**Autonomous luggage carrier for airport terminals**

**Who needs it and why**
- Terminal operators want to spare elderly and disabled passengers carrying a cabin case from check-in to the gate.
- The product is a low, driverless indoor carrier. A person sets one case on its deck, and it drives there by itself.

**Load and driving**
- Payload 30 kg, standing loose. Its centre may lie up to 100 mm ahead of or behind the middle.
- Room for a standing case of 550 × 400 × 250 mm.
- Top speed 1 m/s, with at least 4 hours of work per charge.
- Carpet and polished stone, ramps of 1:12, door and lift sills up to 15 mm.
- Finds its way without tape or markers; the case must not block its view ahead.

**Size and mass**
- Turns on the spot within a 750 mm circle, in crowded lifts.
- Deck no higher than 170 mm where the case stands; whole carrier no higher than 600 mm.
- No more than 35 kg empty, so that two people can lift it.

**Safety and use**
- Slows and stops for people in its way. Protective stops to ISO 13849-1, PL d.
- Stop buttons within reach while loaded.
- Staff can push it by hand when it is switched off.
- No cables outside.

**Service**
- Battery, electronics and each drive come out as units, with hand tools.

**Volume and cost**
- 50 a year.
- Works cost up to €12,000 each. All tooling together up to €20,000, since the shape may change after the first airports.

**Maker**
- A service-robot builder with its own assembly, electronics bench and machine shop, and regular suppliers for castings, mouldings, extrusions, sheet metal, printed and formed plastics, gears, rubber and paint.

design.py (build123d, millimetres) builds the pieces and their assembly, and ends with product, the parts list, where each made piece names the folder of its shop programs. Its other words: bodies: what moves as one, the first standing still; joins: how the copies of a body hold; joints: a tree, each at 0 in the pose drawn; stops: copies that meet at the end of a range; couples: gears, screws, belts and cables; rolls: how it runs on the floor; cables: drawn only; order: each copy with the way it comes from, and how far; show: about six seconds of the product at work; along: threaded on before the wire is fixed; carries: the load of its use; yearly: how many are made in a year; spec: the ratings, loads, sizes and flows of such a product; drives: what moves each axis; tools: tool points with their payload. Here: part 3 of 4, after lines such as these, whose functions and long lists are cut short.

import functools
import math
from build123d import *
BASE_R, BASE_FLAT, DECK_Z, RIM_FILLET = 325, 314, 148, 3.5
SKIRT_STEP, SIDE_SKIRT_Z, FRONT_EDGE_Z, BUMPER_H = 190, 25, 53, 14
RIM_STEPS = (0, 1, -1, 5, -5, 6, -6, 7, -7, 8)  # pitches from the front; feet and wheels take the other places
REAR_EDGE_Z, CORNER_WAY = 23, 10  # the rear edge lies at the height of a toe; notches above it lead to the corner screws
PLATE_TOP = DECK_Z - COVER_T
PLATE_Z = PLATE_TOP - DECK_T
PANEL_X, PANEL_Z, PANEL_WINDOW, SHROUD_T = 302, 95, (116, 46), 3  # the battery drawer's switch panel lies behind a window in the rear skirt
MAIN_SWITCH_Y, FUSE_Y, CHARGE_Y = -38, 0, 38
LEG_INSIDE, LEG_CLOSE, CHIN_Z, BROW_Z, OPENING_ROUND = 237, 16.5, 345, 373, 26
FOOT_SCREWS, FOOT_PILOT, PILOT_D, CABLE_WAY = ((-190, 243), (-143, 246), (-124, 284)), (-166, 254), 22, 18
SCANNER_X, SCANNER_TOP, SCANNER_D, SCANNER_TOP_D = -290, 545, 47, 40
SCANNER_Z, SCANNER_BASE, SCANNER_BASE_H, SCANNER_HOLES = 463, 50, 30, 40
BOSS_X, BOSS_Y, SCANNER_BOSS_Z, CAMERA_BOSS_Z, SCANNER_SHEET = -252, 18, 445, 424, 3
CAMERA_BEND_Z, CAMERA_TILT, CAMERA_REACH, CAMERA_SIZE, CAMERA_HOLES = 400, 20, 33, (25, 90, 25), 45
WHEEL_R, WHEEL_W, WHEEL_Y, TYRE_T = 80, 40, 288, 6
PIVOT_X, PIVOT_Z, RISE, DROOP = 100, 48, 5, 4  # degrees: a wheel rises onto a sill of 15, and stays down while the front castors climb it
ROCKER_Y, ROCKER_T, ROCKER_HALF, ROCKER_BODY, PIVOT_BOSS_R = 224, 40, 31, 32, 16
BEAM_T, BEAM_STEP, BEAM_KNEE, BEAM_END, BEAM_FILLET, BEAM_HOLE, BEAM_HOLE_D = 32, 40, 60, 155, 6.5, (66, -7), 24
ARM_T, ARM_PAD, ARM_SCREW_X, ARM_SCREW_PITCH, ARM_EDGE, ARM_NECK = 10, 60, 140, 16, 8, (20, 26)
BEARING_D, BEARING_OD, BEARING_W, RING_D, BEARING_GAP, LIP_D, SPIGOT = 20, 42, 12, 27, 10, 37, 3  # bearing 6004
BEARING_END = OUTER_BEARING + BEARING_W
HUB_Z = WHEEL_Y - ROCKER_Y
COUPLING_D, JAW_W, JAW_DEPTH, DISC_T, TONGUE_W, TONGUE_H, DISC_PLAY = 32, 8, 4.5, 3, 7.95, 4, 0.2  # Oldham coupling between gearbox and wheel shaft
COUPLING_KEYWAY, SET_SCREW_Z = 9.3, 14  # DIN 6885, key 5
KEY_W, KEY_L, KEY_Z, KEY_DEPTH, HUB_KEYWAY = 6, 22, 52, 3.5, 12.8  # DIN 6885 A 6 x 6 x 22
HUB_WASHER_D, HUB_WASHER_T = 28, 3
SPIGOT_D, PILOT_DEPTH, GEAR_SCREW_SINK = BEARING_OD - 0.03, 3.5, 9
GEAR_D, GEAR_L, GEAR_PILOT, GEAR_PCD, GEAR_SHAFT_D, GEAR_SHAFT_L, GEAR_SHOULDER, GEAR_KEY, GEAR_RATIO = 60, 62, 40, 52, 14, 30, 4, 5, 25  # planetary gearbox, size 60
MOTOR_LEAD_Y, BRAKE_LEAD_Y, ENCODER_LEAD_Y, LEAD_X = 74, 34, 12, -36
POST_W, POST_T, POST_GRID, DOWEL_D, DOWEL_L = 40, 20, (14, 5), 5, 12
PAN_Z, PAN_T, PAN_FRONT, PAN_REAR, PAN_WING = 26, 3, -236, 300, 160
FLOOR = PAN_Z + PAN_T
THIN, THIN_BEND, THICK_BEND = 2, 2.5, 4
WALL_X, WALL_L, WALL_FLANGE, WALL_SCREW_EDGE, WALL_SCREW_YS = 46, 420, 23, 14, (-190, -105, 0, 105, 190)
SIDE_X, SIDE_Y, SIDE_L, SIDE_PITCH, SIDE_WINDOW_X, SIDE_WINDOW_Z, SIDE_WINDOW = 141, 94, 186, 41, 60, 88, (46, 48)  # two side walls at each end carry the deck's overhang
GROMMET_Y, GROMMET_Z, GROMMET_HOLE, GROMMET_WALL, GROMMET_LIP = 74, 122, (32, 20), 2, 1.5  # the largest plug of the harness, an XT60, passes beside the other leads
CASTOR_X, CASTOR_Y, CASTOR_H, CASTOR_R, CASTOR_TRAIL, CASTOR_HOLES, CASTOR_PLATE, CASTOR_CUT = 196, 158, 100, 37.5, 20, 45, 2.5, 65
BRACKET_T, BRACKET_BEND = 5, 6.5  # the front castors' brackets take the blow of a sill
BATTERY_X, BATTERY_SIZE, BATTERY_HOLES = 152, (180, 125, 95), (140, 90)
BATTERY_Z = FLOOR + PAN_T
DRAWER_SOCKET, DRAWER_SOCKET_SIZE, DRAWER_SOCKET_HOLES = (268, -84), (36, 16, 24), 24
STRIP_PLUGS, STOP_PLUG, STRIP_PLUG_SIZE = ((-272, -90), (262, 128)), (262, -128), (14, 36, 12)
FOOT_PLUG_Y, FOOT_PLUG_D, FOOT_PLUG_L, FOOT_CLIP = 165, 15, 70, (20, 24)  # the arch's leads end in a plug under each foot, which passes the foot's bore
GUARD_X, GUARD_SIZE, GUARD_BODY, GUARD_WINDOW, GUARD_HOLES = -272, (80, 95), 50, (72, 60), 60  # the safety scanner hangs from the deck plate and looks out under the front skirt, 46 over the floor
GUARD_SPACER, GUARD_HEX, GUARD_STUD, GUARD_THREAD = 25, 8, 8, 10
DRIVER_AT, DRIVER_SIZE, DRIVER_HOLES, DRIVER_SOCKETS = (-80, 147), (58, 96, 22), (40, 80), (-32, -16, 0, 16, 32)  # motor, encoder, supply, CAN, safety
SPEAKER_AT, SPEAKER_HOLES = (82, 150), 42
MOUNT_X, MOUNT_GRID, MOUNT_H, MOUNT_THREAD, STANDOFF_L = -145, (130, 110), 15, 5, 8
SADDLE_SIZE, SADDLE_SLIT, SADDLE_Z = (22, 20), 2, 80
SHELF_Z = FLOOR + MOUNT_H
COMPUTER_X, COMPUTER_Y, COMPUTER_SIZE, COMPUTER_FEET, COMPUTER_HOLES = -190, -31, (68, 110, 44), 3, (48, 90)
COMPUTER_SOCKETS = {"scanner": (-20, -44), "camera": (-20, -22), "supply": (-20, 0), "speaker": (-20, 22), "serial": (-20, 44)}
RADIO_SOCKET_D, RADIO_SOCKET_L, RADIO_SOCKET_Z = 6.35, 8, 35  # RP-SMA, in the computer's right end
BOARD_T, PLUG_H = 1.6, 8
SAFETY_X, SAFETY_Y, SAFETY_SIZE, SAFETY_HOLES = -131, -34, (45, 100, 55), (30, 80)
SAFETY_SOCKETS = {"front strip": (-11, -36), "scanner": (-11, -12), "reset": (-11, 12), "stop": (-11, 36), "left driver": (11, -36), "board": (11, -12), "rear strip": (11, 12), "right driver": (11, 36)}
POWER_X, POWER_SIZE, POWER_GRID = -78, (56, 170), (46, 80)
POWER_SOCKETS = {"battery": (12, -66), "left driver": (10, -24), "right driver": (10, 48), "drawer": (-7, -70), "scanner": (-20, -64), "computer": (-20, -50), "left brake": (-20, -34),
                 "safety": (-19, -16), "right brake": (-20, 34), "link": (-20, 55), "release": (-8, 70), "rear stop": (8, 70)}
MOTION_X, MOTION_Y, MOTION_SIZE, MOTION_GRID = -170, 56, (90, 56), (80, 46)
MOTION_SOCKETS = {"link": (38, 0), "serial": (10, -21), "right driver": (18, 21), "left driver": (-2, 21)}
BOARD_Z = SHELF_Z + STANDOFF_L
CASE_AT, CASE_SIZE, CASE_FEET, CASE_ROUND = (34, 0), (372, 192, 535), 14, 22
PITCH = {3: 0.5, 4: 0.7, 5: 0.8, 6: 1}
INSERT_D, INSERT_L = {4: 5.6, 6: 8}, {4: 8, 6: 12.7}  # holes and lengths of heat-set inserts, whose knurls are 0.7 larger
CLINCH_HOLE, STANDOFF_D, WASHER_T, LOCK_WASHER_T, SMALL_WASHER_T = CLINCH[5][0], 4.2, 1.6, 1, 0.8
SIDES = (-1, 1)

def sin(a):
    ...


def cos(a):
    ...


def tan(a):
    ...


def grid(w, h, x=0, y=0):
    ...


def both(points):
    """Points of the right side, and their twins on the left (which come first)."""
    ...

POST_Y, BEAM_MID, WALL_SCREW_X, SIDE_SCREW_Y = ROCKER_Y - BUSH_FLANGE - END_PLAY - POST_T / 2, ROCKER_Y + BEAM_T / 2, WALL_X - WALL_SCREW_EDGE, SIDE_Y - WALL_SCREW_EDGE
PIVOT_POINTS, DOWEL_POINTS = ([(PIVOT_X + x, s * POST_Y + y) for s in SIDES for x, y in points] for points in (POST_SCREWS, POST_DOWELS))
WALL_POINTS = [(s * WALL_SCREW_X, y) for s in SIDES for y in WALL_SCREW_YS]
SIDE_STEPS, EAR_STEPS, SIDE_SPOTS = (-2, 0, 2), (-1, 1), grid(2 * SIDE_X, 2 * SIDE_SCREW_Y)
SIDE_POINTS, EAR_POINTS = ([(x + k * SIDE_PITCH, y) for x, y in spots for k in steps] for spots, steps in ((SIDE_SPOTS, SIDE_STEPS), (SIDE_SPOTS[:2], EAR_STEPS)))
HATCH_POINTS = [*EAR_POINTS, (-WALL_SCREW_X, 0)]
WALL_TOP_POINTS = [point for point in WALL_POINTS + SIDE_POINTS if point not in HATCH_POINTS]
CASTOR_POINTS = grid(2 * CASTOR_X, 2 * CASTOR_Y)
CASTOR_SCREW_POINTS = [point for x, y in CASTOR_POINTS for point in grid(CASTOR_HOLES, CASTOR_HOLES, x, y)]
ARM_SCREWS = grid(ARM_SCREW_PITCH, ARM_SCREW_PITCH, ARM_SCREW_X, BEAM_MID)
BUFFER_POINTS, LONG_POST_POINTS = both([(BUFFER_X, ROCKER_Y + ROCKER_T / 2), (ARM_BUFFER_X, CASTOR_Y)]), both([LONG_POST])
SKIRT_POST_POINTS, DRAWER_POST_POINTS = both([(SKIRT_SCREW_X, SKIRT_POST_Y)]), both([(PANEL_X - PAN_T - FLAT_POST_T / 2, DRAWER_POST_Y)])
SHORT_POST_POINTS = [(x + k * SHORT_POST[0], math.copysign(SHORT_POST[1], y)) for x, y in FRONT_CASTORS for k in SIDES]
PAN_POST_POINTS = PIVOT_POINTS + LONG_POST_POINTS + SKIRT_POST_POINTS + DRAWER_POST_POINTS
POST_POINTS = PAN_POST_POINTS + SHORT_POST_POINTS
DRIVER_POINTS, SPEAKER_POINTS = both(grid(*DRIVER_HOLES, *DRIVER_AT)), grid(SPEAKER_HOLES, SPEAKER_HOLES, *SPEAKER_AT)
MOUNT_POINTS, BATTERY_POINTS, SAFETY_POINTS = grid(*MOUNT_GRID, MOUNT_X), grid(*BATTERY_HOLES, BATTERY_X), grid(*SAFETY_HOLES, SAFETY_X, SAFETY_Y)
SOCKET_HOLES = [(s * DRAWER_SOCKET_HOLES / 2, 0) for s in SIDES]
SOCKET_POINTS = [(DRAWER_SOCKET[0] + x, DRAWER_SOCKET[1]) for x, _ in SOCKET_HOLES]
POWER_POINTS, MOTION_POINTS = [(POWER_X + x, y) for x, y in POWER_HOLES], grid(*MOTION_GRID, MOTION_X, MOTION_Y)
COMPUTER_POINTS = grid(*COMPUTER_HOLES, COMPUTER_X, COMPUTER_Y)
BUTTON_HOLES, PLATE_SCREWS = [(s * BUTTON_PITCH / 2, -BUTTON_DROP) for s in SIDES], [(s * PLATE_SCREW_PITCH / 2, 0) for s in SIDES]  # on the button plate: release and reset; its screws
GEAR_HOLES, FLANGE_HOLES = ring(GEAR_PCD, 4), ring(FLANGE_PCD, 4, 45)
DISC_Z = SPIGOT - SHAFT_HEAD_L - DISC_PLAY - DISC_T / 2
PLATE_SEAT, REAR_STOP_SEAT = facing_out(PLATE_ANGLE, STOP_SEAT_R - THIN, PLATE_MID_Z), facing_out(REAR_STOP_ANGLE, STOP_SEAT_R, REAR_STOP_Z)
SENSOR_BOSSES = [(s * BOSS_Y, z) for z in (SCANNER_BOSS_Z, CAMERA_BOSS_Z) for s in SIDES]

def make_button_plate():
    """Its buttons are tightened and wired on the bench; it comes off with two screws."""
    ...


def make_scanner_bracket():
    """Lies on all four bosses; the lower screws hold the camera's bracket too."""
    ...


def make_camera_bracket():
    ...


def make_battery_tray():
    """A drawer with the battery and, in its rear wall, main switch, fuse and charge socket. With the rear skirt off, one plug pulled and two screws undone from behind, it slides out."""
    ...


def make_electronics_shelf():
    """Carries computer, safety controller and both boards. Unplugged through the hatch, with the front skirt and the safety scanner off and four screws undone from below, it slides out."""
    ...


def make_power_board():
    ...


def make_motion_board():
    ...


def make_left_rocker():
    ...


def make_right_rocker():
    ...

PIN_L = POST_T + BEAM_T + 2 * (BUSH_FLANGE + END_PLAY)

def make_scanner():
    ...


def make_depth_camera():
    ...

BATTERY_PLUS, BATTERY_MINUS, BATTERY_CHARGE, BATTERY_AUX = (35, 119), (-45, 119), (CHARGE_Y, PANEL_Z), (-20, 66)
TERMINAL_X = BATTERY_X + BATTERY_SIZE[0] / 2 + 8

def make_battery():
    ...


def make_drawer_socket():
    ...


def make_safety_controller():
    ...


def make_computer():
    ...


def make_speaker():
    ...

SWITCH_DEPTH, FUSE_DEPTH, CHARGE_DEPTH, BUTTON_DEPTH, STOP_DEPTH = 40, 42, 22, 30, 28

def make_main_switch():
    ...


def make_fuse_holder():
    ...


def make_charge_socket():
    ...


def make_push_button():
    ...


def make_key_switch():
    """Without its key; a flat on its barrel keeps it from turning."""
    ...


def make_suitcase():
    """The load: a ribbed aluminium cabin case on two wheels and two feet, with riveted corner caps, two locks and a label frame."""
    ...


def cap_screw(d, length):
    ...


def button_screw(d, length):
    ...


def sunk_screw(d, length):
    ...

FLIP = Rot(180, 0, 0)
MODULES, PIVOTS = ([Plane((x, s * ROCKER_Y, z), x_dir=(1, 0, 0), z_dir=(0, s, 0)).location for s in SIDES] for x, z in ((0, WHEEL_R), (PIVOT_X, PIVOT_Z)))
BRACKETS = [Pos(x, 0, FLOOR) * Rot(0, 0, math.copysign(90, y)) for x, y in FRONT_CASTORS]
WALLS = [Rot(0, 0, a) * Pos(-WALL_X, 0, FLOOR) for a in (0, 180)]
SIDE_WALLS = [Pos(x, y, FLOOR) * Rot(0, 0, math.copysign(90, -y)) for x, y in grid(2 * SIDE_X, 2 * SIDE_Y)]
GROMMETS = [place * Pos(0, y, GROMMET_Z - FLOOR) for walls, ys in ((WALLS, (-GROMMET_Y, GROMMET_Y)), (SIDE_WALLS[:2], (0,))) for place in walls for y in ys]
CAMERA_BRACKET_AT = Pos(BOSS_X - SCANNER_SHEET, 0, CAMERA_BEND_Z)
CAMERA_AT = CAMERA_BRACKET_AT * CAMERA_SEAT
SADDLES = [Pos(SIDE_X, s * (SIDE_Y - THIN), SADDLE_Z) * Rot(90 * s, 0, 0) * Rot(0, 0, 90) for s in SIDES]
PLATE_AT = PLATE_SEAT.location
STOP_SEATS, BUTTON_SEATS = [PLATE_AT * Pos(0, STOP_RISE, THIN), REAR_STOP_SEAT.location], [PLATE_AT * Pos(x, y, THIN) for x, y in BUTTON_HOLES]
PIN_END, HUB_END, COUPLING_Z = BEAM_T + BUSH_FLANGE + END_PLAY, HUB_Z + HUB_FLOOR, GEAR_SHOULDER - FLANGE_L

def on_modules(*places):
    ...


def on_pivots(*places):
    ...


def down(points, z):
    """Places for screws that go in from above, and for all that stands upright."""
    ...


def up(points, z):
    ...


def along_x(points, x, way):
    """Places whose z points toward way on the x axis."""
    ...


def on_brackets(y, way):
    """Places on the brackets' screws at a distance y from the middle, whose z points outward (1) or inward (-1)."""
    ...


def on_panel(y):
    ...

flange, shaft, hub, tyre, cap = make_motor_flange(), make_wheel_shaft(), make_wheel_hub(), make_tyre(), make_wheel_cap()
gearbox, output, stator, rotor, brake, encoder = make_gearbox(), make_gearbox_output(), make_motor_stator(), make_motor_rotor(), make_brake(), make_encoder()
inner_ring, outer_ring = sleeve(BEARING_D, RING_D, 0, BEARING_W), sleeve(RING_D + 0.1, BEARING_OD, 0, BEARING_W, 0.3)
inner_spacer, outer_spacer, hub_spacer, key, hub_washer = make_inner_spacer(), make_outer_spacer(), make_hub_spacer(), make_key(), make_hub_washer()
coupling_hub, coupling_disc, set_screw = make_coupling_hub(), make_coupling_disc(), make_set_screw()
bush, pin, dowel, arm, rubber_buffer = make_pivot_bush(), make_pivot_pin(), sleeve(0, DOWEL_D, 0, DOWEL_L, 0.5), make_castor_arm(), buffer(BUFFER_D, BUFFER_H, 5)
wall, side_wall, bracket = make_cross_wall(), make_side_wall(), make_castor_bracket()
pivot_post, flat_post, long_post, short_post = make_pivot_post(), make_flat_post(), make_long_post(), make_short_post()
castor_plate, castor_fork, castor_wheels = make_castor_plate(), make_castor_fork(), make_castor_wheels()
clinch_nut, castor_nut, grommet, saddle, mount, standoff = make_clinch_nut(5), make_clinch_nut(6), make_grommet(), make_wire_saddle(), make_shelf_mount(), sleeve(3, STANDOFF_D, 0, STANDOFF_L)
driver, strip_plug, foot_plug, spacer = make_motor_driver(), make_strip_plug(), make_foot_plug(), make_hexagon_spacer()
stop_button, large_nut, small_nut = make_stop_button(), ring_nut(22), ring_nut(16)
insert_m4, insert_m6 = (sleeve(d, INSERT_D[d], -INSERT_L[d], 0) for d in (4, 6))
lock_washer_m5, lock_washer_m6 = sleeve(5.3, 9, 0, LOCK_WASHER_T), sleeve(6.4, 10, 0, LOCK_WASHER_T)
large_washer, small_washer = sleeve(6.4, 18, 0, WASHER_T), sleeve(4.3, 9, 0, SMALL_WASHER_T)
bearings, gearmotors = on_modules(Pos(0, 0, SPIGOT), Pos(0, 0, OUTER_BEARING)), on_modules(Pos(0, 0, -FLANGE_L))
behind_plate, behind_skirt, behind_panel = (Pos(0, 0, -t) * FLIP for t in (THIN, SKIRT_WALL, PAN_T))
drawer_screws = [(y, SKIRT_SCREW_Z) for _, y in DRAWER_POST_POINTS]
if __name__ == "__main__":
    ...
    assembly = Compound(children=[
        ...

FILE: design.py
        *[place * cap_screw(4, 12) for place in along_x(SENSOR_BOSSES[:2], BOSS_X - SCANNER_SHEET, -1) + along_x(SENSOR_BOSSES[2:], BOSS_X - SCANNER_SHEET - THIN, -1)],  # Sensor bracket screw
        Pos(BOSS_X, 0, SCANNER_Z) * make_scanner_bracket(),  # Scanner bracket-1
        Pos(SCANNER_X, 0, SCANNER_Z) * make_scanner(),  # Laser scanner-1
        *[place * cap_screw(3, 8) for place in up(grid(SCANNER_HOLES, SCANNER_HOLES, SCANNER_X), SCANNER_Z - SCANNER_SHEET)],  # Scanner screw
        CAMERA_BRACKET_AT * make_camera_bracket(),  # Camera bracket-1
        CAMERA_AT * make_depth_camera(),  # Depth camera-1
        *[CAMERA_AT * Pos(0, s * CAMERA_HOLES / 2, -THIN) * FLIP * cap_screw(3, 6) for s in SIDES],  # Camera screw
        PLATE_AT * make_button_plate(),  # Button plate-1
        *[PLATE_AT * place * insert_m4 for place in down(PLATE_SCREWS, 0)],  # Plate insert
        *[PLATE_AT * place * button_screw(4, 10) for place in down(PLATE_SCREWS, THIN)],  # Plate screw
        *[place * stop_button for place in STOP_SEATS],  # Stop button
        BUTTON_SEATS[0] * make_key_switch(),  # Release button-1
        BUTTON_SEATS[1] * make_push_button(),  # Reset button-1
        *[place * large_nut for place in (STOP_SEATS[0] * behind_plate, STOP_SEATS[1] * behind_skirt, on_panel(MAIN_SWITCH_Y) * behind_panel)],  # Large ring nut
        *[place * small_nut for place in [seat * behind_plate for seat in BUTTON_SEATS] + [on_panel(y) * behind_panel for y in (FUSE_Y, CHARGE_Y)]],  # Small ring nut

        *[place * wall for place in WALLS],  # Cross wall
        *[place * side_wall for place in SIDE_WALLS],  # Side wall
        *[place * clinch_nut for place in down(WALL_POINTS, FLOOR + THIN) + up(WALL_POINTS, PLATE_Z - THIN)],  # Wall nut
        *[place * clinch_nut for place in down(SIDE_POINTS, FLOOR + THIN) + up(SIDE_POINTS + EAR_POINTS, PLATE_Z - THIN)],  # Side wall nut
        *[place * button_screw(5, 8) for place in up(WALL_POINTS + SIDE_POINTS, PAN_Z)],  # Wall screw
        *[place * grommet for place in GROMMETS],  # Grommet
        *[Pos(PIVOT_X, s * POST_Y, FLOOR) * pivot_post for s in SIDES],  # Pivot post
        *[place * dowel for place in down(DOWEL_POINTS, PAN_Z)],  # Dowel
        *[place * flat_post for place in down(SKIRT_POST_POINTS, FLOOR) + [at * Rot(0, 0, 90) for at in down(DRAWER_POST_POINTS, FLOOR)]],  # Flat post
        *[place * long_post for place in down(LONG_POST_POINTS, FLOOR)],  # Long post
        *[place * short_post for place in down(SHORT_POST_POINTS, CASTOR_H + BRACKET_T)],  # Short post
        *[place * button_screw(5, 14) for place in up(PAN_POST_POINTS, PAN_Z) + up(SHORT_POST_POINTS, CASTOR_H)],  # Post screw
        *[place * sunk_screw(5, 12) for place in down(POST_POINTS, PLATE_TOP)],  # Deck screw
        *[place * sunk_screw(5, 10) for place in down(WALL_TOP_POINTS, PLATE_TOP)],  # Wall top screw
        *[place * sunk_screw(5, 10) for place in down(HATCH_POINTS, PLATE_TOP)],  # Hatch screw
        *[place * bracket for place in BRACKETS],  # Castor bracket
        *[place * clinch_nut for place in on_brackets(SIDE_Y + BRACKET_T, 1)],  # Bracket nut
        *[place * button_screw(5, 10) for place in on_brackets(SIDE_Y - THIN, -1)],  # Bracket screw
        *[place * castor_plate for place in down(CASTOR_POINTS, CASTOR_H)],  # Castor plate
        *[place * castor_fork for place in down(CASTOR_POINTS, CASTOR_H)],  # Castor fork
        *[Pos(x + CASTOR_TRAIL, y, CASTOR_R) * Rot(90, 0, 0) * castor_wheels for x, y in CASTOR_POINTS],  # Castor wheel
        *[place * castor_nut for place in down(CASTOR_SCREW_POINTS[:8], CASTOR_H + BRACKET_T)],  # Castor nut
        *[place * button_screw(6, 12) for place in up(CASTOR_SCREW_POINTS, CASTOR_H - CASTOR_PLATE)],  # Castor screw
        *[place * saddle for place in SADDLES],  # Wire saddle

        MODULES[0] * make_left_rocker(),  # Left rocker-1
        MODULES[1] * make_right_rocker(),  # Right rocker-1
        *[place * arm for place in (Pos(0, 0, CASTOR_H + ARM_T) * FLIP, Pos(0, 0, CASTOR_H))],  # Castor arm
        *[place * cap_screw(6, 30) for place in up(both(ARM_SCREWS), WHEEL_R)],  # Arm screw
        *[place * bush for place in on_pivots(Pos(0, 0, 0), Pos(0, 0, BEAM_T) * FLIP)],  # Pivot bush
        *[place * pin for place in on_pivots(Pos(0, 0, PIN_END - PIN_L))],  # Pivot pin
        *[place * hub_washer for place in on_modules(Pos(0, 0, HUB_END)) + on_pivots(Pos(0, 0, PIN_END))],  # Hub washer
        *[place * lock_washer_m6 for place in on_modules(Pos(0, 0, HUB_END + HUB_WASHER_T)) + on_pivots(Pos(0, 0, PIN_END + HUB_WASHER_T))],  # Hub lock washer
        *[place * cap_screw(6, 16) for place in on_modules(Pos(0, 0, HUB_END + HUB_WASHER_T + LOCK_WASHER_T))],  # Hub screw
        *[place * button_screw(6, 16) for place in on_pivots(Pos(0, 0, PIN_END + HUB_WASHER_T + LOCK_WASHER_T))],  # Pivot screw
        *[place * inner_ring for place in bearings],  # Bearing inner ring
        *[place * outer_ring for place in bearings],  # Bearing outer ring
        *[place * inner_spacer for place in on_modules(Pos(0, 0, SPIGOT + BEARING_W))],  # Inner spacer
        *[place * outer_spacer for place in on_modules(Pos(0, 0, SPIGOT + BEARING_W))],  # Outer spacer
        *[place * hub_spacer for place in on_modules(Pos(0, 0, BEARING_END))],  # Hub spacer
        *[place * shaft for place in on_modules(Pos(0, 0, SPIGOT))],  # Wheel shaft
        *[place * key for place in on_modules(Pos(BEARING_D / 2 - KEY_DEPTH, 0, SPIGOT + KEY_Z))],  # Wheel key
        *[place * hub for place in on_modules(Pos(0, 0, HUB_Z))],  # Wheel hub
        *[place * tyre for place in on_modules(Pos(0, 0, HUB_Z))],  # Tyre
        *[place * cap for place in on_modules(Pos(0, 0, HUB_Z))],  # Wheel cap
        *[place * coupling_disc for place in on_modules(Pos(0, 0, DISC_Z))],  # Coupling disc
        *[place * coupling_hub for place in on_modules(Pos(0, 0, COUPLING_Z))],  # Coupling hub
        *[place * set_screw for place in on_modules(*along_x([(0, COUPLING_Z + SET_SCREW_Z)], COUPLING_D / 2 - 1, 1))],  # Set screw
        *[place * flange for place in MODULES],  # Motor flange
        *[place * lock_washer_m5 for place in on_modules(*down(FLANGE_HOLES, ROCKER_T))],  # Flange lock washer
        *[place * cap_screw(5, 50) for place in on_modules(*down(FLANGE_HOLES, ROCKER_T + LOCK_WASHER_T))],  # Flange screw
        *[place * cap_screw(5, 45) for place in on_modules(*down(GEAR_HOLES, -GEAR_SCREW_SINK))],  # Gearbox screw
        *[place * gearbox for place in gearmotors],  # Gearbox
        *[place * output for place in gearmotors],  # Gearbox output
        *[place * stator for place in gearmotors],  # Motor stator
        *[place * rotor for place in gearmotors],  # Motor rotor
        *[place * brake for place in gearmotors],  # Brake
        *[place * encoder for place in gearmotors],  # Encoder
        *[place * rubber_buffer for place in up(BUFFER_POINTS, PLATE_Z - WASHER_T)],  # Upper buffer
        *[place * large_washer for place in up(BUFFER_POINTS, PLATE_Z)],  # Buffer washer
        *[place * sunk_screw(5, 12) for place in down(BUFFER_POINTS, PLATE_TOP)],  # Upper buffer screw

        Pos(0, 0, FLOOR) * make_battery_tray(),  # Battery tray-1
        Pos(BATTERY_X, 0, BATTERY_Z) * make_battery(),  # Battery-1

        *[place * sunk_screw(4, 10) for place in up(BATTERY_POINTS, FLOOR)],  # Battery screw
        on_panel(MAIN_SWITCH_Y) * make_main_switch(),  # Main switch-1
        on_panel(FUSE_Y) * make_fuse_holder(),  # Fuse holder-1
        on_panel(CHARGE_Y) * make_charge_socket(),  # Charge socket-1
        *[place * small_washer for place in along_x(drawer_screws, PANEL_X, 1)],  # Tray washer
        *[place * cap_screw(4, 12) for place in along_x(drawer_screws, PANEL_X + SMALL_WASHER_T, 1)],  # Tray screw
        Pos(*DRAWER_SOCKET, FLOOR) * make_drawer_socket(),  # Drawer socket-1
        *[Pos(DRIVER_AT[0], s * DRIVER_AT[1], FLOOR) * Rot(0, 0, 90 - 90 * s) * driver for s in SIDES],  # Motor driver
        Pos(*SPEAKER_AT, FLOOR) * make_speaker(),  # Speaker-1
        *[place * button_screw(4, 8) for place in up(DRIVER_POINTS + SPEAKER_POINTS + SOCKET_POINTS, PAN_Z) + up(COMPUTER_POINTS + SAFETY_POINTS, SHELF_Z)],  # Unit screw
        *[place * mount for place in down(MOUNT_POINTS, FLOOR)],  # Shelf mount
        *[place * button_screw(4, 6) for place in down(MOUNT_POINTS, SHELF_Z + THIN)],  # Mount screw
        *[place * small_washer for place in up(MOUNT_POINTS, PAN_Z)],  # Shelf washer
        *[place * button_screw(4, 8) for place in up(MOUNT_POINTS, PAN_Z - SMALL_WASHER_T)],  # Shelf screw
        Pos(0, 0, SHELF_Z) * make_electronics_shelf(),  # Electronics shelf-1
        Pos(COMPUTER_X, COMPUTER_Y, SHELF_Z + THIN) * make_computer(),  # Computer-1
        Pos(SAFETY_X, SAFETY_Y, SHELF_Z + THIN) * make_safety_controller(),  # Safety controller-1
        *[place * standoff for place in down(POWER_POINTS + MOTION_POINTS, SHELF_Z)],  # Standoff
        Pos(POWER_X, 0, BOARD_Z) * make_power_board(),  # Power board-1
        Pos(MOTION_X, MOTION_Y, BOARD_Z) * make_motion_board(),  # Motion board-1
        *[place * cap_screw(3, 6) for place in down(POWER_POINTS + MOTION_POINTS, BOARD_Z + BOARD_T)],  # Board screw

        Pos(*CASE_AT, DECK_Z) * make_suitcase(),  # Suitcase-1
    ])


# ---------------------------------------------------------------- the product

def of(name, *numbers):
    return [f"{name}-{n}" for n in numbers]


def span(name, first, last):
    return of(name, *range(first, last + 1))


def made(material, finish, folder, **more):
    return {"folder": folder, "material": material, "finish": finish, **more}


def unit(name, grams, finish, **more):
    return {"bought": name, "grams": grams, "finish": finish, **more}


def holes(points, d, z0, z1, pitch=None):
    return [{"male": False, "d": d, "pitch": pitch or PITCH[d], "from": [x, y, z0], "to": [x, y, z1]} for x, y in points]


def barrel(d, pitch, length=14):
    return [{"male": True, "d": d, "pitch": pitch, "from": [0, 0, 0], "to": [0, 0, -length]}]


SHEET, BAR, FREE_STEEL = "aluminium 5052-H32", "aluminium 6061-T6", "free-cutting steel 11SMnPb30"
BODY, BLACK = "#2b2c34 paint", "black plastic"
GEARMOTOR = "brushless servo motor 24 V 100 W 3000 rpm with planetary gearbox 25:1, spring-applied brake 24 V 7 W 0.4 Nm and magnetic encoder 1024 ppr"
CASTOR = "twin-wheel swivel castor 75 mm 60 kg, sealed ball races, plate 60 x 60"
LARGE_WASHER = "large washer ISO 7093 6.4 x 18 x 1.6"

PIECES = {
    "Floor pan": made(SHEET, "black anodised aluminium", "floor_pan"),
    "Deck plate": made(SHEET, "aluminium", "deck_plate"),
    "Hatch": made(SHEET, "aluminium", "hatch"),
    "Cross wall": made(SHEET, "aluminium", "cross_wall"),
    "Side wall": made(SHEET, "aluminium", "side_wall"),
    "Castor arm": made(SHEET, "aluminium", "castor_arm"),
    "Castor bracket": made(SHEET, "aluminium", "castor_bracket"),
    "Battery tray": made(SHEET, "aluminium", "battery_tray"),
    "Electronics shelf": made(SHEET, "aluminium", "electronics_shelf"),
    "Scanner bracket": made(SHEET, "aluminium", "scanner_bracket"),
    "Camera bracket": made(SHEET, "aluminium", "camera_bracket"),
    "Button plate": made(SHEET, "yellow paint", "button_plate"),
    "Deck cover": made("ABS", "#3a3d46 plastic", "deck_cover"),
    "Front skirt": made("PA12", BODY, "front_skirt"),
    "Rear skirt": made("PA12", BODY, "rear_skirt"),
    "Left skirt": made("PA12", BODY, "left_skirt"),
    "Right skirt": made("PA12", BODY, "right_skirt"),
    "Left leg": made("PA12", BODY, "left_leg"),
    "Right leg": made("PA12", BODY, "right_leg"),
    "Head": made("PA12", BODY, "head"),
    "Head cover": made("PA12", BODY, "head_cover"),
    "Window": made("acrylic", "#4b4d58 plastic", "window"),  # smoked, clear to infrared
    "Wheel cap": made("PA12", "white paint", "wheel_cap"),
    "Tyre": made("TPU", "black rubber", "tyre"),
    "Wheel hub": made(BAR, "aluminium", "wheel_hub"),
    "Wheel shaft": made("steel C45", "steel", "wheel_shaft"),
    "Hub washer": made(FREE_STEEL, "zinc steel", "hub_washer"),
    "Inner spacer": made(BAR, "aluminium", "inner_spacer"),
    "Outer spacer": made(BAR, "aluminium", "outer_spacer"),
    "Hub spacer": made(BAR, "aluminium", "hub_spacer"),
    "Coupling hub": made("steel C45", "blackened steel", "coupling_hub"),
    "Coupling disc": made("phosphor bronze", "bronze", "coupling_disc"),
    "Left rocker": made(BAR, "aluminium", "left_rocker"),
    "Right rocker": made(BAR, "aluminium", "right_rocker"),
    "Motor flange": made(BAR, "aluminium", "motor_flange"),
    "Pivot post": made(BAR, "aluminium", "pivot_post"),
    "Pivot pin": made("stainless steel 303", "stainless steel", "pivot_pin"),
    "Flat post": made(BAR, "aluminium", "flat_post"),
    "Long post": made(BAR, "aluminium", "long_post"),
    "Short post": made(BAR, "aluminium", "short_post"),
    "Power board": made("FR4", "green", "power_board"),
    "Motion board": made("FR4", "green", "motion_board"),

    "Gearbox": unit(GEARMOTOR, 650, "steel", threads=holes(GEAR_HOLES, 5, 0, -12)),
    "Gearbox output": unit(GEARMOTOR, 400, "steel"),
    "Motor stator": unit(GEARMOTOR, 750, "black paint"),
    "Motor rotor": unit(GEARMOTOR, 250, "steel"),
    "Brake": unit(GEARMOTOR, 300, "zinc steel"),
    "Encoder": unit(GEARMOTOR, 40, BLACK),
    "Castor plate": unit(CASTOR, 150, "zinc steel"),
    "Castor fork": unit(CASTOR, 130, "zinc steel"),
    "Castor wheel": unit(CASTOR, 160, "light grey plastic"),
    "Bearing inner ring": {"bought": "BEARING 6004"},
    "Bearing outer ring": {"bought": "BEARING 6004"},
    "Pivot bush": unit("flanged plain bush 16 x 18 x 12, PTFE-lined steel", 6, "bronze"),
    "Wheel key": unit("parallel key DIN 6885 A 6 x 6 x 22", 6, "steel", material="steel C45"),
    "Upper buffer": unit("rubber buffer 20 x 20 with steel plate, tapped M5", 12, "black rubber", material="rubber NR", threads=holes([(0, 0)], 5, 0, 7)),
    "Shelf mount": unit("vibration mount 15 x 15 with steel plates, tapped M4 at both ends", 7, "black rubber", threads=holes([(0, 0)], 4, 0, MOUNT_THREAD) + holes([(0, 0)], 4, MOUNT_H, MOUNT_H - MOUNT_THREAD)),
    "Grommet": unit("oblong rubber grommet for a slot of 32 x 20 in 2 mm sheet, bore 28 x 16", 2, "black rubber", material="rubber EPDM"),
    "Battery": unit("LiFePO4 battery pack 25.6 V 15 Ah 30 A with protection board, thermistor, a charge input behind a blocking diode and a 7.5 A fuse, and an auxiliary output fused at 2 A", 3600, "blue plastic",
                    threads=holes(grid(*BATTERY_HOLES), 4, 0, 9)),
    "Drawer socket": unit("keyed battery connector, socket and plug, 2 poles of 50 A and 3 of 5 A", 30, "grey plastic", threads=holes(SOCKET_HOLES, 4, 0, 8)),
    "Safety controller": unit("programmable safety controller 18 to 32 V 3 W, ISO 13849-1 PL d, with inputs for switch edges and self-tested outputs of 2 A", 240, "yellow plastic", threads=holes(grid(*SAFETY_HOLES), 4, 0, 8)),
    "Motor driver": unit("brushless servo driver 12 to 48 V 8 A, 15 A peak, with CAN, encoder input, and two-channel inputs for safe torque off, safe speed and safe direction", 230, "dark grey paint", threads=holes(grid(*DRIVER_HOLES), 4, 0, 8)),
    "Computer": unit("fanless computer 12 V 15 W with Ethernet, USB, serial port, an amplified speaker output of 2 W, and WLAN on an RP-SMA socket for an outside antenna", 480, "grey paint",
                     threads=holes(grid(*COMPUTER_HOLES), 4, 0, 8)),
    "Antenna": unit("self-adhesive WLAN stub antenna 2.4 and 5 GHz for a metal ground plane, with 0.3 m of coaxial lead and an RP-SMA plug", 20, BLACK),
    "Speaker": unit("speaker 8 ohm 2 W", 60, BLACK, threads=holes(grid(SPEAKER_HOLES, SPEAKER_HOLES), 4, 0, 6)),
    "Laser scanner": unit("navigation laser scanner 12 V 4 W, 270 degrees, 10 m, with Ethernet", 150, BLACK, threads=holes(grid(SCANNER_HOLES, SCANNER_HOLES), 3, 0, 8)),
    "Safety scanner": unit("safety laser scanner 24 V 4 W, IEC 61496 type 3, PL d, 60 ms, with a pair of self-tested 24 V outputs for each of two protective fields", 800, BLACK,
                           threads=holes(grid(GUARD_HOLES, GUARD_HOLES), 5, 0, -GUARD_THREAD)),
    "Hexagon spacer": unit(f"hexagon spacer M5 x {GUARD_SPACER}, male and female", 10, "zinc steel", material=FREE_STEEL,
                           threads=holes([(0, 0)], 5, GUARD_SPACER, GUARD_SPACER - GUARD_THREAD) + barrel(5, PITCH[5], GUARD_STUD)),
    "Depth camera": unit("infrared depth camera 5 V 2 W, USB", 75, "aluminium", threads=holes([(0, s * CAMERA_HOLES / 2) for s in SIDES], 3, 0, 6)),
    **{name: unit(f"hollow rubber switch edge {size}, normally open, with sloping ends that switch too and an end resistor of 8.2 kilohm", grams, "#222228 rubber", material="rubber EPDM")
       for name, size, grams in (("Bumper strip", "14 x 17, switching travel 2, overtravel 9", 90), ("Rear bumper strip", "14 x 12, switching travel 2, overtravel 4", 80))},
    "Strip plug": unit("latching in-line connector, 2 poles, in a self-adhesive holder", 6, BLACK, material="PA6"),
    "Stop plug": unit("latching in-line connector, 6 poles, in a self-adhesive holder", 8, BLACK, material="PA6"),
    "Foot plug": unit("keyed, shielded push-pull plug and cable coupler, 15 across, 14 poles, in a self-adhesive clip", 60, "chrome"),
    "Stop button": unit("emergency stop button 22 mm, short body, three normally closed contacts, 24 V 3 A", 45, "red plastic", threads=barrel(22, 1.5)),
    "Main switch": unit("latching push switch 22 mm, 32 V 30 A", 60, BLACK, threads=barrel(22, 1.5)),
    "Fuse holder": unit("panel fuse holder with fuse 32 V 30 A", 20, BLACK, threads=barrel(16, 1)),
    "Charge socket": unit("charge socket GX16, 3 poles, 29.2 V 5 A", 15, "chrome", threads=barrel(16, 1)),
    "Reset button": unit("push button 16 mm, normally open, 24 V 1 A", 15, "blue plastic", threads=barrel(16, 1)),
    "Release button": unit("key switch 16 mm, spring return, normally open, 24 V 1 A", 25, "chrome", threads=barrel(16, 1)),
    "Wire saddle": unit("self-adhesive nylon wire saddle 22 x 20", 2, "white plastic", material="PA6"),
    "Large ring nut": unit("fluted ring nut M22 x 1.5", 3, BLACK, threads=holes([(0, 0)], 22, 0, 5, 1.5)),
    "Small ring nut": unit("fluted ring nut M16 x 1", 2, BLACK, threads=holes([(0, 0)], 16, 0, 5, 1)),
    **{name: unit(LARGE_WASHER, 3, "stainless steel", material="stainless steel 304") for name in ("Corner washer", "Buffer washer")},
    **{name: unit(f"knurled brass heat-set insert M{d} x {INSERT_L[d]} for a hole of {INSERT_D[d]}", grams, "brass", material="brass C360", threads=holes([(0, 0)], d, 0, -INSERT_L[d]))
       for d, grams, names in ((4, 1.1, ("Skirt insert", "Cover insert", "Sensor insert", "Plate insert")), (6, 3.2, ("Foot insert", "Corner insert"))) for name in names},
    "Flange lock washer": unit("ribbed lock washer 5.3 x 9 x 1", 0.3, "blackened steel", material="spring steel"),
    "Hub lock washer": unit("ribbed lock washer 6.4 x 10 x 1", 0.4, "blackened steel", material="spring steel"),
    "Suitcase": unit("aluminium cabin suitcase", 4500, "#cfd8e4 paint", prop=True),
    **{name: {"bought": size} for size, names in {
        "ISO4762 M3x6": ["Camera screw", "Board screw"], "ISO4762 M3x8": ["Scanner screw"], "ISO4762 M4x12": ["Skirt screw", "Cover screw", "Sensor bracket screw", "Tray screw"],
        "ISO4762 M5x45": ["Gearbox screw"], "ISO4762 M5x50": ["Flange screw"], "ISO4762 M6x16": ["Foot screw", "Hub screw"], "ISO4762 M6x30": ["Arm screw"],
        "ISO7380 M4x6": ["Mount screw"], "ISO7380 M4x8": ["Unit screw", "Shelf screw"], "ISO7380 M4x10": ["Plate screw"], "ISO7380 M4x16": ["Rim screw"], "ISO7380 M5x8": ["Wall screw"],
        "ISO7380 M5x10": ["Bracket screw"], "ISO7380 M5x14": ["Post screw"], "ISO7380 M6x12": ["Castor screw"], "ISO7380 M6x16": ["Corner screw", "Pivot screw"],
        "ISO10642 M4x10": ["Battery screw"], "ISO10642 M5x10": ["Wall top screw", "Hatch screw"], "ISO10642 M5x12": ["Deck screw", "Upper buffer screw", "Safety scanner screw"],
        "ISO4026 M4x6": ["Set screw"], "ISO7089 M4": ["Shelf washer", "Tray washer"], f"ISO2338 {DOWEL_D}x{DOWEL_L}": ["Dowel"],
        "CLINCH M5": ["Wall nut", "Side wall nut", "Bracket nut"], "CLINCH M6": ["Castor nut"], f"STANDOFF M3x{STANDOFF_L}": ["Standoff"]}.items() for name in names},
}
for bright in ("Rim screw", "Corner screw"):
    PIECES[bright]["finish"] = "stainless steel"

UP, DOWN, FRONT, REAR = [0, 0, 1], [0, 0, -1], [-1, 0, 0], [1, 0, 0]
SIDE_NAMES = {1: "left", 2: "right"}
CASTOR_NAMES = {1: "front left", 2: "front right", 3: "rear left", 4: "rear right"}
LEGS = ("Left leg-1", "Right leg-1")
SKIRT_INSERTS = {"Front skirt-1": (1, 2, 3), "Left skirt-1": (4,), "Right skirt-1": (5,), "Rear skirt-1": (6, 7, 8, 9, 10)}
ROCKERS = {1: "Left rocker-1", 2: "Right rocker-1"}
DECK_PLUGS = span("Strip plug", 1, 2) + span("Foot plug", 1, 2) + ["Stop plug-1"]


def share(name, n, count, skip=0):
    """The nth batch of count copies, after skip others."""
    return span(name, skip + count * (n - 1) + 1, skip + count * n)


def wall_nuts(n):
    """Those of the lower flange, and those of the upper one."""
    return [share("Wall nut", n, len(WALL_SCREW_YS), skip) for skip in (0, len(WALL_POINTS))]


def side_wall_nuts(n):
    """Those of the lower flange, and those of the upper one; the front walls have two more there, for the hatch."""
    low, high = (share("Side wall nut", n, len(SIDE_STEPS), skip) for skip in (0, len(SIDE_POINTS)))
    return [low, high + (share("Side wall nut", n, len(EAR_STEPS), 2 * len(SIDE_POINTS)) if n <= 2 else [])]


bodies, joints, stops, couples, drives = {"frame": ["Floor pan-1"]}, [], [], [], []
# Screws of the frame, the castors, the couplings and the gearboxes that have no lock washer are set with thread locker, which no join names
joins = [
    # the inserts are melted in and hold by their knurls; clinched nuts and standoffs hold by the sheet that flows into their grooves
    *[[f"Skirt insert-{n}", skirt, "press"] for skirt, numbers in SKIRT_INSERTS.items() for n in numbers],
    *[[f"Foot insert-{n + 1}", LEGS[n // 3], "press"] for n in range(6)],
    *[[leg, "Head-1", "glue"] for leg in LEGS],
    *[[c, "Head-1", "press"] for c in span("Sensor insert", 1, 4)],
    *[[f"Corner insert-{n + 1}", ("Left skirt-1", "Right skirt-1")[n % 2], "press"] for n in range(4)],
    *[[c, "Right leg-1", "press"] for c in span("Plate insert", 1, 2)],
    *[[c, "Head cover-1", "press"] for c in span("Cover insert", 1, 4)],
    *[[c, "Electronics shelf-1", "press"] for c in span("Standoff", 1, 10)],
    ["Window-1", "Head cover-1", "glue"],
    ["Bumper strip-1", "Front skirt-1", "glue"],
    ["Rear bumper strip-1", "Rear skirt-1", "glue"],
    *[[c, "Deck plate-1", "glue"] for c in DECK_PLUGS + ["Antenna-1"]],
    ["Suitcase-1", "Deck cover-1", "rests"],
]
for (n, side), s in zip(SIDE_NAMES.items(), SIDES):
    for wall, nuts, grommets in ((f"Cross wall-{n}", wall_nuts(n), share("Grommet", n, 2)), (f"Side wall-{n}", side_wall_nuts(n), of("Grommet", 4 + n)), (f"Side wall-{2 + n}", side_wall_nuts(2 + n), [])):
        joins += [[c, wall, "press"] for flange in nuts for c in flange] + [[c, wall, "snap"] for c in grommets]
    joins += [*[[c, f"Castor bracket-{n}", "press"] for c in share("Bracket nut", n, 2) + share("Castor nut", n, 4)], [f"Wire saddle-{n}", f"Side wall-{2 + n}", "glue"],
              *[[c, f"Pivot post-{n}", "press"] for c in share("Dowel", n, 2) + of("Pivot pin", n)]]
    bodies[f"{side} rocker"] = [ROCKERS[n], *(f"{name}-{n}" for name in ("Outer spacer", "Motor flange", "Gearbox", "Motor stator", "Brake", "Encoder", "Castor arm")), f"Castor plate-{2 + n}",
                                *share("Pivot bush", n, 2), *share("Bearing outer ring", n, 2), *share("Castor screw", 2 + n, 4),
                                *(c for name in ("Flange screw", "Flange lock washer", "Gearbox screw", "Arm screw") for c in share(name, n, 4))]
    bodies[f"{side} wheel"] = [f"{name}-{n}" for name in ("Wheel shaft", "Inner spacer", "Hub spacer", "Wheel key", "Wheel hub", "Tyre", "Wheel cap", "Hub washer", "Hub lock washer", "Hub screw",
                                                          "Coupling disc", "Coupling hub", "Set screw", "Gearbox output")] + share("Bearing inner ring", n, 2)
    bodies[f"{side} rotor"] = [f"Motor rotor-{n}"]
    # bushes and keys come oversize for their seats, and are drawn at their nominal sizes
    joins += [*[[c, ROCKERS[n], "press"] for c in share("Pivot bush", n, 2)], *[[c, f"Wheel shaft-{n}", "press"] for c in share("Bearing inner ring", n, 2) + of("Wheel key", n)],
              [f"Tyre-{n}", f"Wheel hub-{n}", "overmould"], [f"Wheel cap-{n}", f"Wheel hub-{n}", "snap"]]
    joints += [
        {"name": f"{side} rocker", "type": "hinge", "on": "frame", "moves": f"{side} rocker", "at": [PIVOT_X, s * BEAM_MID, PIVOT_Z], "axis": [0, 1, 0], "range": [-DROOP, RISE]},
        {"name": f"{side} wheel", "type": "hinge", "on": f"{side} rocker", "moves": f"{side} wheel", "at": [0, s * (ROCKER_Y + ROCKER_T / 2), WHEEL_R], "axis": [0, -1, 0]},
        {"name": f"{side} rotor", "type": "hinge", "on": f"{side} rocker", "moves": f"{side} rotor", "at": [0, s * MOTOR_LEAD_Y, WHEEL_R], "axis": [0, -1, 0]}]
    stops += [{"joint": f"{side} rocker", "at": at, "between": [c, rubber]} for at, c, rubber in zip((RISE, -DROOP), (ROCKERS[n], f"Castor arm-{n}"), share("Upper buffer", n, 2))]
    couples.append({"follows": f"{side} rotor", "drive": f"{side} wheel", "ratio": GEAR_RATIO, "between": [f"Motor rotor-{n}", f"Gearbox output-{n}"], "unit": True})
    # 0.32 Nm x 25 x 0.82 = 6.5 Nm, twice that at the peak; 3000 rpm / 25 = 720 degrees a second, 1 m/s
    drives.append({"joint": f"{side} wheel", "by": [f"Motor stator-{n}", f"Motor rotor-{n}"], "rated": 6.5, "peak": 13, "speed": 720, "brake": True})
for (n, name), (x, y), carrier in zip(CASTOR_NAMES.items(), CASTOR_POINTS, ("frame", "frame", "left rocker", "right rocker")):
    bodies[f"{name} fork"], bodies[f"{name} castor"] = [f"Castor fork-{n}"], [f"Castor wheel-{n}"]
    joints += [{"name": f"{name} swivel", "type": "hinge", "on": carrier, "moves": f"{name} fork", "at": [x, y, CASTOR_H - 10], "axis": UP},
               {"name": f"{name} castor", "type": "hinge", "on": f"{name} fork", "moves": f"{name} castor", "at": [x + CASTOR_TRAIL, y, CASTOR_R], "axis": [0, -1, 0]}]


def put(copies, way=None, travel=30):
    copies = [copies] if isinstance(copies, str) else copies
    return {"put": copies, "from": way, "travel": travel} if way else {"put": copies}


def castor(n):
    """It goes on from below; the fork is swung aside for the two screws over its wheels."""
    return [put([f"Castor plate-{n}", f"Castor fork-{n}", f"Castor wheel-{n}"], DOWN, 110), put(span("Castor screw", 4 * n - 3, 4 * n - 2), DOWN, 30),
            *[{"put": [f"Castor screw-{4 * n - 1 + k}"], "path": [[0, 0, -14], [0, 12 * s, 0], [0, 0, -70]]} for k, s in enumerate(SIDES)]]


def drive_module(n, s):
    """With the skirts, the wheel and the castor arm off and one screw undone, the module is drawn off its pivot sideways; deck and arch stay on."""
    out, inward = [0, s, 0], [0, -s, 0]
    (inner_bush, outer_bush), (inner, outer) = share("Pivot bush", n, 2), ([f"Bearing {ring} ring-{k}" for ring in ("inner", "outer")] for k in (2 * n - 1, 2 * n))
    return [
        {"group": f"gearmotor {n}", "steps": [
            put([f"{name}-{n}" for name in ("Gearbox", "Gearbox output", "Motor stator", "Motor rotor", "Brake", "Encoder")]),
            put(f"Coupling hub-{n}", out, 40), put(f"Set screw-{n}", REAR, 15), put(f"Motor flange-{n}", out, 50), put(share("Gearbox screw", n, 4), out, 60), put(f"Coupling disc-{n}", out, 25)]},
        {"group": f"drive {n}", "steps": [
            put(ROCKERS[n]), put(inner_bush, inward, 15), put(outer_bush, out, 15),
            put(outer, inward, 45), put(f"Outer spacer-{n}", inward, 35), put(f"Inner spacer-{n}", inward, 35), put(inner, inward, 25), put(f"Wheel shaft-{n}", inward, 80),
            put(f"@gearmotor {n}", inward, 45), put(share("Flange lock washer", n, 4), out), put(share("Flange screw", n, 4), out, 55), put(f"Hub spacer-{n}", out, 45), put(f"Wheel key-{n}", REAR, 15)]},
        put(f"@drive {n}", out, 320), put(f"Hub washer-{2 + n}", out, 70), put(f"Hub lock washer-{2 + n}", out, 70), put(f"Pivot screw-{n}", out, 70),
        {"group": f"arm {n}", "steps": [put(f"Castor arm-{n}"), *castor(2 + n)]},
        {"put": [f"@arm {n}"], "path": [[0, 0, 2], [220, 0, 0]]}, put(share("Arm screw", n, 4), DOWN, 90),
        {"group": f"wheel {n}", "steps": [put(f"Wheel hub-{n}"), {"put": [f"Tyre-{n}"], "in_place": "poured"}]},  # it is injected round the hub
        put(f"@wheel {n}", out, 55), put(f"Hub washer-{n}", out, 20), put(f"Hub lock washer-{n}", out, 20), put(f"Hub screw-{n}", out, 30)]


def frame_parts(n, s):
    """What is built on the bench for one side, or one end, and set on the pan."""
    def wall(copy, nuts, *more):
        return [put(copy), put(nuts[0], UP, 10), put(nuts[1], DOWN, 10), *more]

    out, inward = [0, s, 0], [0, -s, 0]
    bracket = {"group": f"bracket {n}", "steps": [
        put(f"Castor bracket-{n}"), put(share("Bracket nut", n, 2), out, 10), put(share("Castor nut", n, 4), UP, 10), put(share("Short post", n, 2), UP), put(share("Post screw", n, 2, len(PAN_POST_POINTS)), DOWN)]}
    benches = {
        f"pivot {n}": [put(f"Pivot post-{n}"), put(share("Dowel", n, 2), DOWN, 15), put(f"Pivot pin-{n}", inward, 65)],
        f"cross wall {n}": wall(f"Cross wall-{n}", wall_nuts(n), put(share("Grommet", n, 2), [s, 0, 0], 10)),
        f"front wall {n}": wall(f"Side wall-{n}", side_wall_nuts(n), put(f"Grommet-{4 + n}", out, 10), bracket, put(f"@bracket {n}", out), put(share("Bracket screw", n, 2), inward)),
        f"rear wall {n}": wall(f"Side wall-{2 + n}", side_wall_nuts(2 + n), put(f"Wire saddle-{n}", inward, 40))}
    return [step for name, steps in benches.items() for step in ({"group": name, "steps": steps}, put(f"@{name}", UP, 130))]


def skirt_group(skirt, *more):
    return {"group": skirt, "steps": [put(skirt), put(of("Skirt insert", *SKIRT_INSERTS[skirt]), UP, 20), *more]}


def buttons(seat, copies, nuts):
    """They go in from outside, and their nuts are tightened from the open back."""
    return [put(copies, list(seat.z_dir), 45), put(nuts, list(-seat.z_dir), 45)]


PAN_UNIT_SCREWS = len(DRIVER_POINTS + SPEAKER_POINTS + SOCKET_POINTS)
order = [
    put("Floor pan-1"), *frame_parts(1, -1), *frame_parts(2, 1), put(span("Long post", 1, 2) + span("Flat post", 1, 4), UP, 120),
    put(span("Wall screw", 1, len(WALL_POINTS + SIDE_POINTS)) + span("Post screw", 1, len(PAN_POST_POINTS)), DOWN),
    put(span("Motor driver", 1, 2) + ["Speaker-1", "Drawer socket-1"], UP, 120), put(span("Unit screw", 1, PAN_UNIT_SCREWS), DOWN),  # the frame's harness is laid now, with its plugs on
    {"group": "deck", "steps": [
        put("Deck plate-1"), put(span("Buffer washer", 1, 4) + DECK_PLUGS + ["Antenna-1"], DOWN), put(span("Upper buffer", 1, 4), DOWN), put(span("Upper buffer screw", 1, 4), UP)]},
    put("@deck", UP, 60), put(span("Deck screw", 1, len(POST_POINTS)) + span("Wall top screw", 1, len(WALL_TOP_POINTS)), UP),
    *drive_module(1, -1), *drive_module(2, 1), *castor(1), *castor(2),
    {"group": "shelf", "steps": [
        put("Electronics shelf-1"), put(span("Standoff", 1, 10), DOWN, 15), put(span("Shelf mount", 1, 4), DOWN), put(span("Mount screw", 1, 4), UP),
        put(["Power board-1", "Motion board-1"], UP, 70), put(span("Board screw", 1, 10), UP, 70), put(["Computer-1", "Safety controller-1"], UP, 70), put(share("Unit screw", 1, 8, PAN_UNIT_SCREWS), DOWN)]},
    put("@shelf", FRONT, 290), put(span("Shelf washer", 1, 4), DOWN), put(span("Shelf screw", 1, 4), DOWN),
    {"group": "safety scanner", "steps": [put("Safety scanner-1"), put(span("Hexagon spacer", 1, 4), UP)]},
    {"put": ["@safety scanner"], "path": [[0, 0, -2], [-110, 0, 0]]}, put(span("Safety scanner screw", 1, 4), UP),
    {"group": "battery", "steps": [
        put("Battery tray-1"), put(["Main switch-1", "Fuse holder-1", "Charge socket-1"], REAR, 70), put(["Large ring nut-3", *span("Small ring nut", 3, 4)], FRONT, 50),
        put("Battery-1", UP, 110), put(span("Battery screw", 1, 4), DOWN)]},
    put("@battery", REAR, 290), put(span("Tray washer", 1, 2), REAR), put(span("Tray screw", 1, 2), REAR),
    {"group": "scanner", "steps": [put("Scanner bracket-1"), put("Laser scanner-1", UP), put(span("Scanner screw", 1, 4), DOWN)]},
    {"group": "camera", "steps": [put("Camera bracket-1"), put("Depth camera-1", [-sin(CAMERA_TILT), 0, cos(CAMERA_TILT)], 40), put(span("Camera screw", 1, 2), [sin(CAMERA_TILT), 0, -cos(CAMERA_TILT)], 20)]},
    {"group": "head cover", "steps": [put("Head cover-1"), put(span("Cover insert", 1, 4), REAR), put("Window-1", FRONT)]},
    {"group": "button plate", "steps": [put("Button plate-1"), *buttons(PLATE_SEAT, ["Stop button-1", "Release button-1", "Reset button-1"], ["Large ring nut-1", *span("Small ring nut", 1, 2)])]},
    {"group": "arch", "steps": [
        put("Head-1"), put(span("Sensor insert", 1, 4), FRONT, 80), put(LEGS[0], [0, -1, 0]), put(LEGS[1], [0, 1, 0]), put(span("Foot insert", 1, 6), DOWN),
        *[put(copies, list(PLATE_SEAT.z_dir), 60) for copies in (span("Plate insert", 1, 2), "@button plate", span("Plate screw", 1, 2))],
        {"put": ["@scanner"], "path": [[0, 0, -60], [-90, 0, 0]]}, put(span("Sensor bracket screw", 1, 2), FRONT, 90),
        put("@camera", FRONT, 90), put(span("Sensor bracket screw", 3, 4), FRONT, 90),
        put("@head cover", FRONT, 50), put(span("Cover screw", 1, 4), REAR, 100)]},
    put("@arch", UP, 40), put(span("Foot screw", 1, 6), DOWN, 140),  # a plug hangs from each foot, and is coupled from the open side
    put("Hatch-1", UP, 40), put(span("Hatch screw", 1, len(HATCH_POINTS)), UP),  # all leads are plugged before it goes on
    {"put": ["Deck cover-1"], "path": [[0, 0, 20], [2 * BASE_R, 0, 0]]},
    skirt_group("Left skirt-1", put("Corner insert-1", FRONT), put("Corner insert-3", REAR)), put("@Left skirt-1", [0, -1, 0], 90), put("Skirt screw-1", [0, -1, 0], 40),
    skirt_group("Right skirt-1", put("Corner insert-2", FRONT), put("Corner insert-4", REAR)), put("@Right skirt-1", [0, 1, 0], 90), put("Skirt screw-2", [0, 1, 0], 40),
    skirt_group("Front skirt-1", put("Bumper strip-1", DOWN)), put("@Front skirt-1", FRONT, 140),
    skirt_group("Rear skirt-1", put("Rear bumper strip-1", DOWN), *buttons(REAR_STOP_SEAT, "Stop button-2", "Large ring nut-2")), put("@Rear skirt-1", REAR, 160), put(span("Rim screw", 1, len(RIM_STEPS)), UP),
    {"put": span("Corner washer", 1, 2), "path": [[-1, 0, 0], [0, 0, -30]]}, put(span("Corner screw", 1, 2), FRONT), put(span("Corner washer", 3, 4), REAR), put(span("Corner screw", 3, 4), REAR),
    put("Wheel cap-1", [0, -1, 0]), put("Wheel cap-2", [0, 1, 0]), put("Suitcase-1", UP, 400),
]


def lead(d, colour, *corners, starts_on="frame"):
    """A cable along straight runs between corners, each bent to a radius of a little over three diameters."""
    points = [Vector(c) for c in corners]
    ways = [(b - a).normalized() for a, b in zip(points, points[1:])]
    through = [[starts_on, points[0], ways[0]]]
    for corner, before, after in zip(points[1:], ways, ways[1:]):
        back = 3.25 * d * tan(before.get_angle(after) / 2)
        through += [["frame", corner - before * back, before], ["frame", corner + after * back, after]]
    through.append(["frame", points[-1], ways[-1]])
    if starts_on != "frame":
        del through[1]  # the first bend hangs free, as slack for the rocker's travel
    return {"d": d, "finish": f"{colour} rubber", "through": [[body, [round(v, 2) for v in at], [round(v, 4) for v in way]] for body, at, way in through]}


def power_plug(name, dy=0):
    return POWER_X + POWER_SOCKETS[name][0], POWER_SOCKETS[name][1] + dy, BOARD_Z + BOARD_T + PLUG_H


def motion_plug(name):
    return MOTION_X + MOTION_SOCKETS[name][0], MOTION_Y + MOTION_SOCKETS[name][1], BOARD_Z + BOARD_T + PLUG_H


def computer_plug(name):
    return COMPUTER_X + COMPUTER_SOCKETS[name][0], COMPUTER_Y + COMPUTER_SOCKETS[name][1], SHELF_Z + THIN + COMPUTER_FEET + COMPUTER_SIZE[2] + 4


def safety_plug(name, dy=0):
    return SAFETY_X + SAFETY_SOCKETS[name][0], SAFETY_Y + SAFETY_SOCKETS[name][1] + dy, SHELF_Z + THIN + SAFETY_SIZE[2] + 4


def driver_plug(s, k):
    return DRIVER_AT[0], s * (DRIVER_AT[1] + DRIVER_SOCKETS[k]), FLOOR + DRIVER_SIZE[2] + 6


def strip_plug_end(at, s, dx=0):
    return at[0] + dx, at[1] + s * STRIP_PLUG_SIZE[1] / 2, STRIP_Z


def foot_plug_end(s, end, lane):
    """On the side s: the arch's end of the plug (1), or the frame's (-1)."""
    return lane * LANE - SIDE_X, s * (FOOT_PLUG_Y + end * FOOT_PLUG_L / 2), GROMMET_Z


def drop(plug, z):
    """The last corners of a cable that comes down on a plug from the height z."""
    return (plug[0], plug[1], z), plug


def link(d, colour, a, b, z, *by):
    """From plug to plug at the height z, by way of some corners in x and y."""
    return lead(d, colour, *drop(a, z)[::-1], *((x, y, z) for x, y in by), *drop(b, z))


def to_drawer_socket(x, z):
    return drop((x, DRAWER_SOCKET[1], FLOOR + DRAWER_SOCKET_SIZE[2] - 2), z)


def past_battery(y, lane, z, low=SADDLE_Z):
    """Through a saddle at y, along the battery, and up into a lane of both grommets."""
    return (SIDE_X + 20, y, low), (SIDE_X - 20, y, low), (70, lane, z)


def from_drawer_socket(y):
    return (DRAWER_SOCKET[0] - DRAWER_SOCKET_SIZE[0] / 2, y, FLOOR + 14), (SIDE_X + 70, y, FLOOR + 14)


def down_leg(s, lane):
    """From the shoulder down a leg and through its foot, to the plug there. lane: -1, 0 or 1."""
    dx, end = lane * LANE, foot_plug_end(s, 1, lane)
    x, y = FOOT_PILOT[0] + dx, s * FOOT_PILOT[1]
    return (dx - 230, s * 199, BROW_Z), (x, y, DECK_Z + 30), (x, y, GROMMET_Z), (end[0], end[1] + s * 12, GROMMET_Z), end


def from_foot(s, lane, y):
    """From the plug under a foot through the side wall's grommet, as far as y."""
    end = foot_plug_end(s, -1, lane)
    return end, (end[0], y, GROMMET_Z)


def on_plate(*corners):
    """Corners in the button plate's own frame."""
    return [PLATE_SEAT.from_local_coords(corner) for corner in corners]


def from_scanner(dx, y, z):
    """Across the head to y, and down to the height z."""
    return (SCANNER_X + dx, -SCANNER_BASE / 2, SCANNER_Z + 15), (SCANNER_X + dx, y, SCANNER_Z + 15), (SCANNER_X + dx, y, z)


INNER, OUTER, LANE_Z, TOP_LANE_Z = GROMMET_Y - 3, GROMMET_Y + 3, GROMMET_Z - 0.5, GROMMET_Z + 5  # lanes through the cross walls' grommets
LANE, STRIP_Z, FRONT_LEAD_Z, REAR_LEAD_Z = 5, PLATE_Z - STRIP_PLUG_SIZE[2] / 2, FRONT_EDGE_Z + BUMPER_H / 2, REAR_EDGE_Z + BUMPER_H / 2
PLUS_X, MINUS_X, AUX_X, PILOT_X, FRONT_X, REAR_X = 275, 266, 258, 282, STRIP_PLUGS[0][0], STRIP_PLUGS[1][0]
KEY_X, RESET_X = (x for x, _ in BUTTON_HOLES)
camera_plug = (CAMERA_AT * Pos(0, -CAMERA_SIZE[1] / 2, 10)).position
radio_plug = (COMPUTER_X, COMPUTER_Y + COMPUTER_SIZE[1] / 2 + RADIO_SOCKET_L, SHELF_Z + THIN + RADIO_SOCKET_Z)
rear_stop_plug = REAR_STOP_SEAT.from_local_coords((-9.5, 0, 10 - STOP_DEPTH))

# Rails
#   25.6 V (29.2 on charge), 30 A: battery > fuse 30 A > main switch > drawer socket > load switch on the power board, in 4 mm2
#     The load switch opens under 24.9 V, with about a tenth of the charge left, and closes over 25.6 V. Open, the robot draws 0.8 mA, so the reserve lasts two months. The computer parks it before that
#   motor supply, 22 A at the peak: load switch > both drivers, in pairs of 2 mm2 silicone wire
#   control supply, fused at 3 A after the load switch: safety controller and through it the safety scanner (24 V, 0.17 A), brakes, brake relay, and both converters, which take up to 36 V
#   12 V, 2 A: converter on the power board > computer (1.3 A, and 1.6 with camera and speaker) and navigation scanner (0.35 A)
#   5 V, 1 A: converter on the power board > motion board, which makes its own 3.3 V; the camera takes 5 V from the computer's USB
#   auxiliary supply, fused at 2 A in the battery, past main fuse and both switches: the brake release only
# Each motor: its driver, by the motor lead (11 A at the peak). Each encoder: its driver's encoder input, by the encoder lead.
# Each brake: an output of the power board (24 V, 0.3 A). While the robot is on, the brake relay joins both brakes to the safety controller's output and to nothing else.
#   Only when it is off does the relay hand them to the release: a key that must be held turned, in series with the third contact of both stop buttons.
#   The safety controller reads back the release's line and the brakes' feed, and doesn't let the robot run if either is live when it shouldn't be.
# The safety controller works without the computer, on two channels, and tests its inputs and outputs. It has a lead to each driver's safety inputs, and one to the power board.
#   Either stop button (right shoulder, rear skirt): torque off and brakes on, until the reset button has been pressed and let go.
#   Safety scanner, 46 over the floor: anything in its outer field (1 m ahead, 1.2 wide) limits the speed to 0.1 m/s, and in its inner field (0.2 ahead, 0.8 wide, so over both wheel tracks) stops the robot.
#     From 1 m/s it needs 0.5 m of the outer field, and 0.85 down 1:12: 0.1 to answer, 0.1 of tolerance, the rest to brake with the worst load. The foot of a ramp only slows it.
#     Down the ramps on its map the computer holds it to 0.5 m/s, as polished stone may grip less.
#     Scanner and camera on the arch serve navigation alone.
#   Backing: at 0.05 m/s and no more than 100 mm, over floor that it has just left; to go back it turns on the spot.
#   Front switch edge: a stop from 0.1 m/s in 8.5 of its 11 mm (2 to switch, 3 in the 30 ms to answer, 3.5 to brake). Rear one: from 0.05 m/s in 5 of its 6.
#     Only the way toward the edge is then barred, and it clears by itself.
#   Charger: its plug ties the socket's third pin to minus, which takes the run signal away on the power board. The blocking diode keeps the open socket dead.
# Drivers: CAN from the motion board. Motion board: serial line to the computer. Navigation scanner: Ethernet. Camera: USB. Speaker: the computer's amplified output. Antenna: its own coaxial lead, to the computer.
# A cable of two or more cores, or a twisted pair, is drawn as one, and without its plugs
cables = [
    # on the battery drawer, up to its one plug
    lead(4.2, "red", (TERMINAL_X, *BATTERY_PLUS), (PLUS_X, *BATTERY_PLUS), *drop((PLUS_X, FUSE_Y, PANEL_Z + 6.5), BATTERY_PLUS[1])),
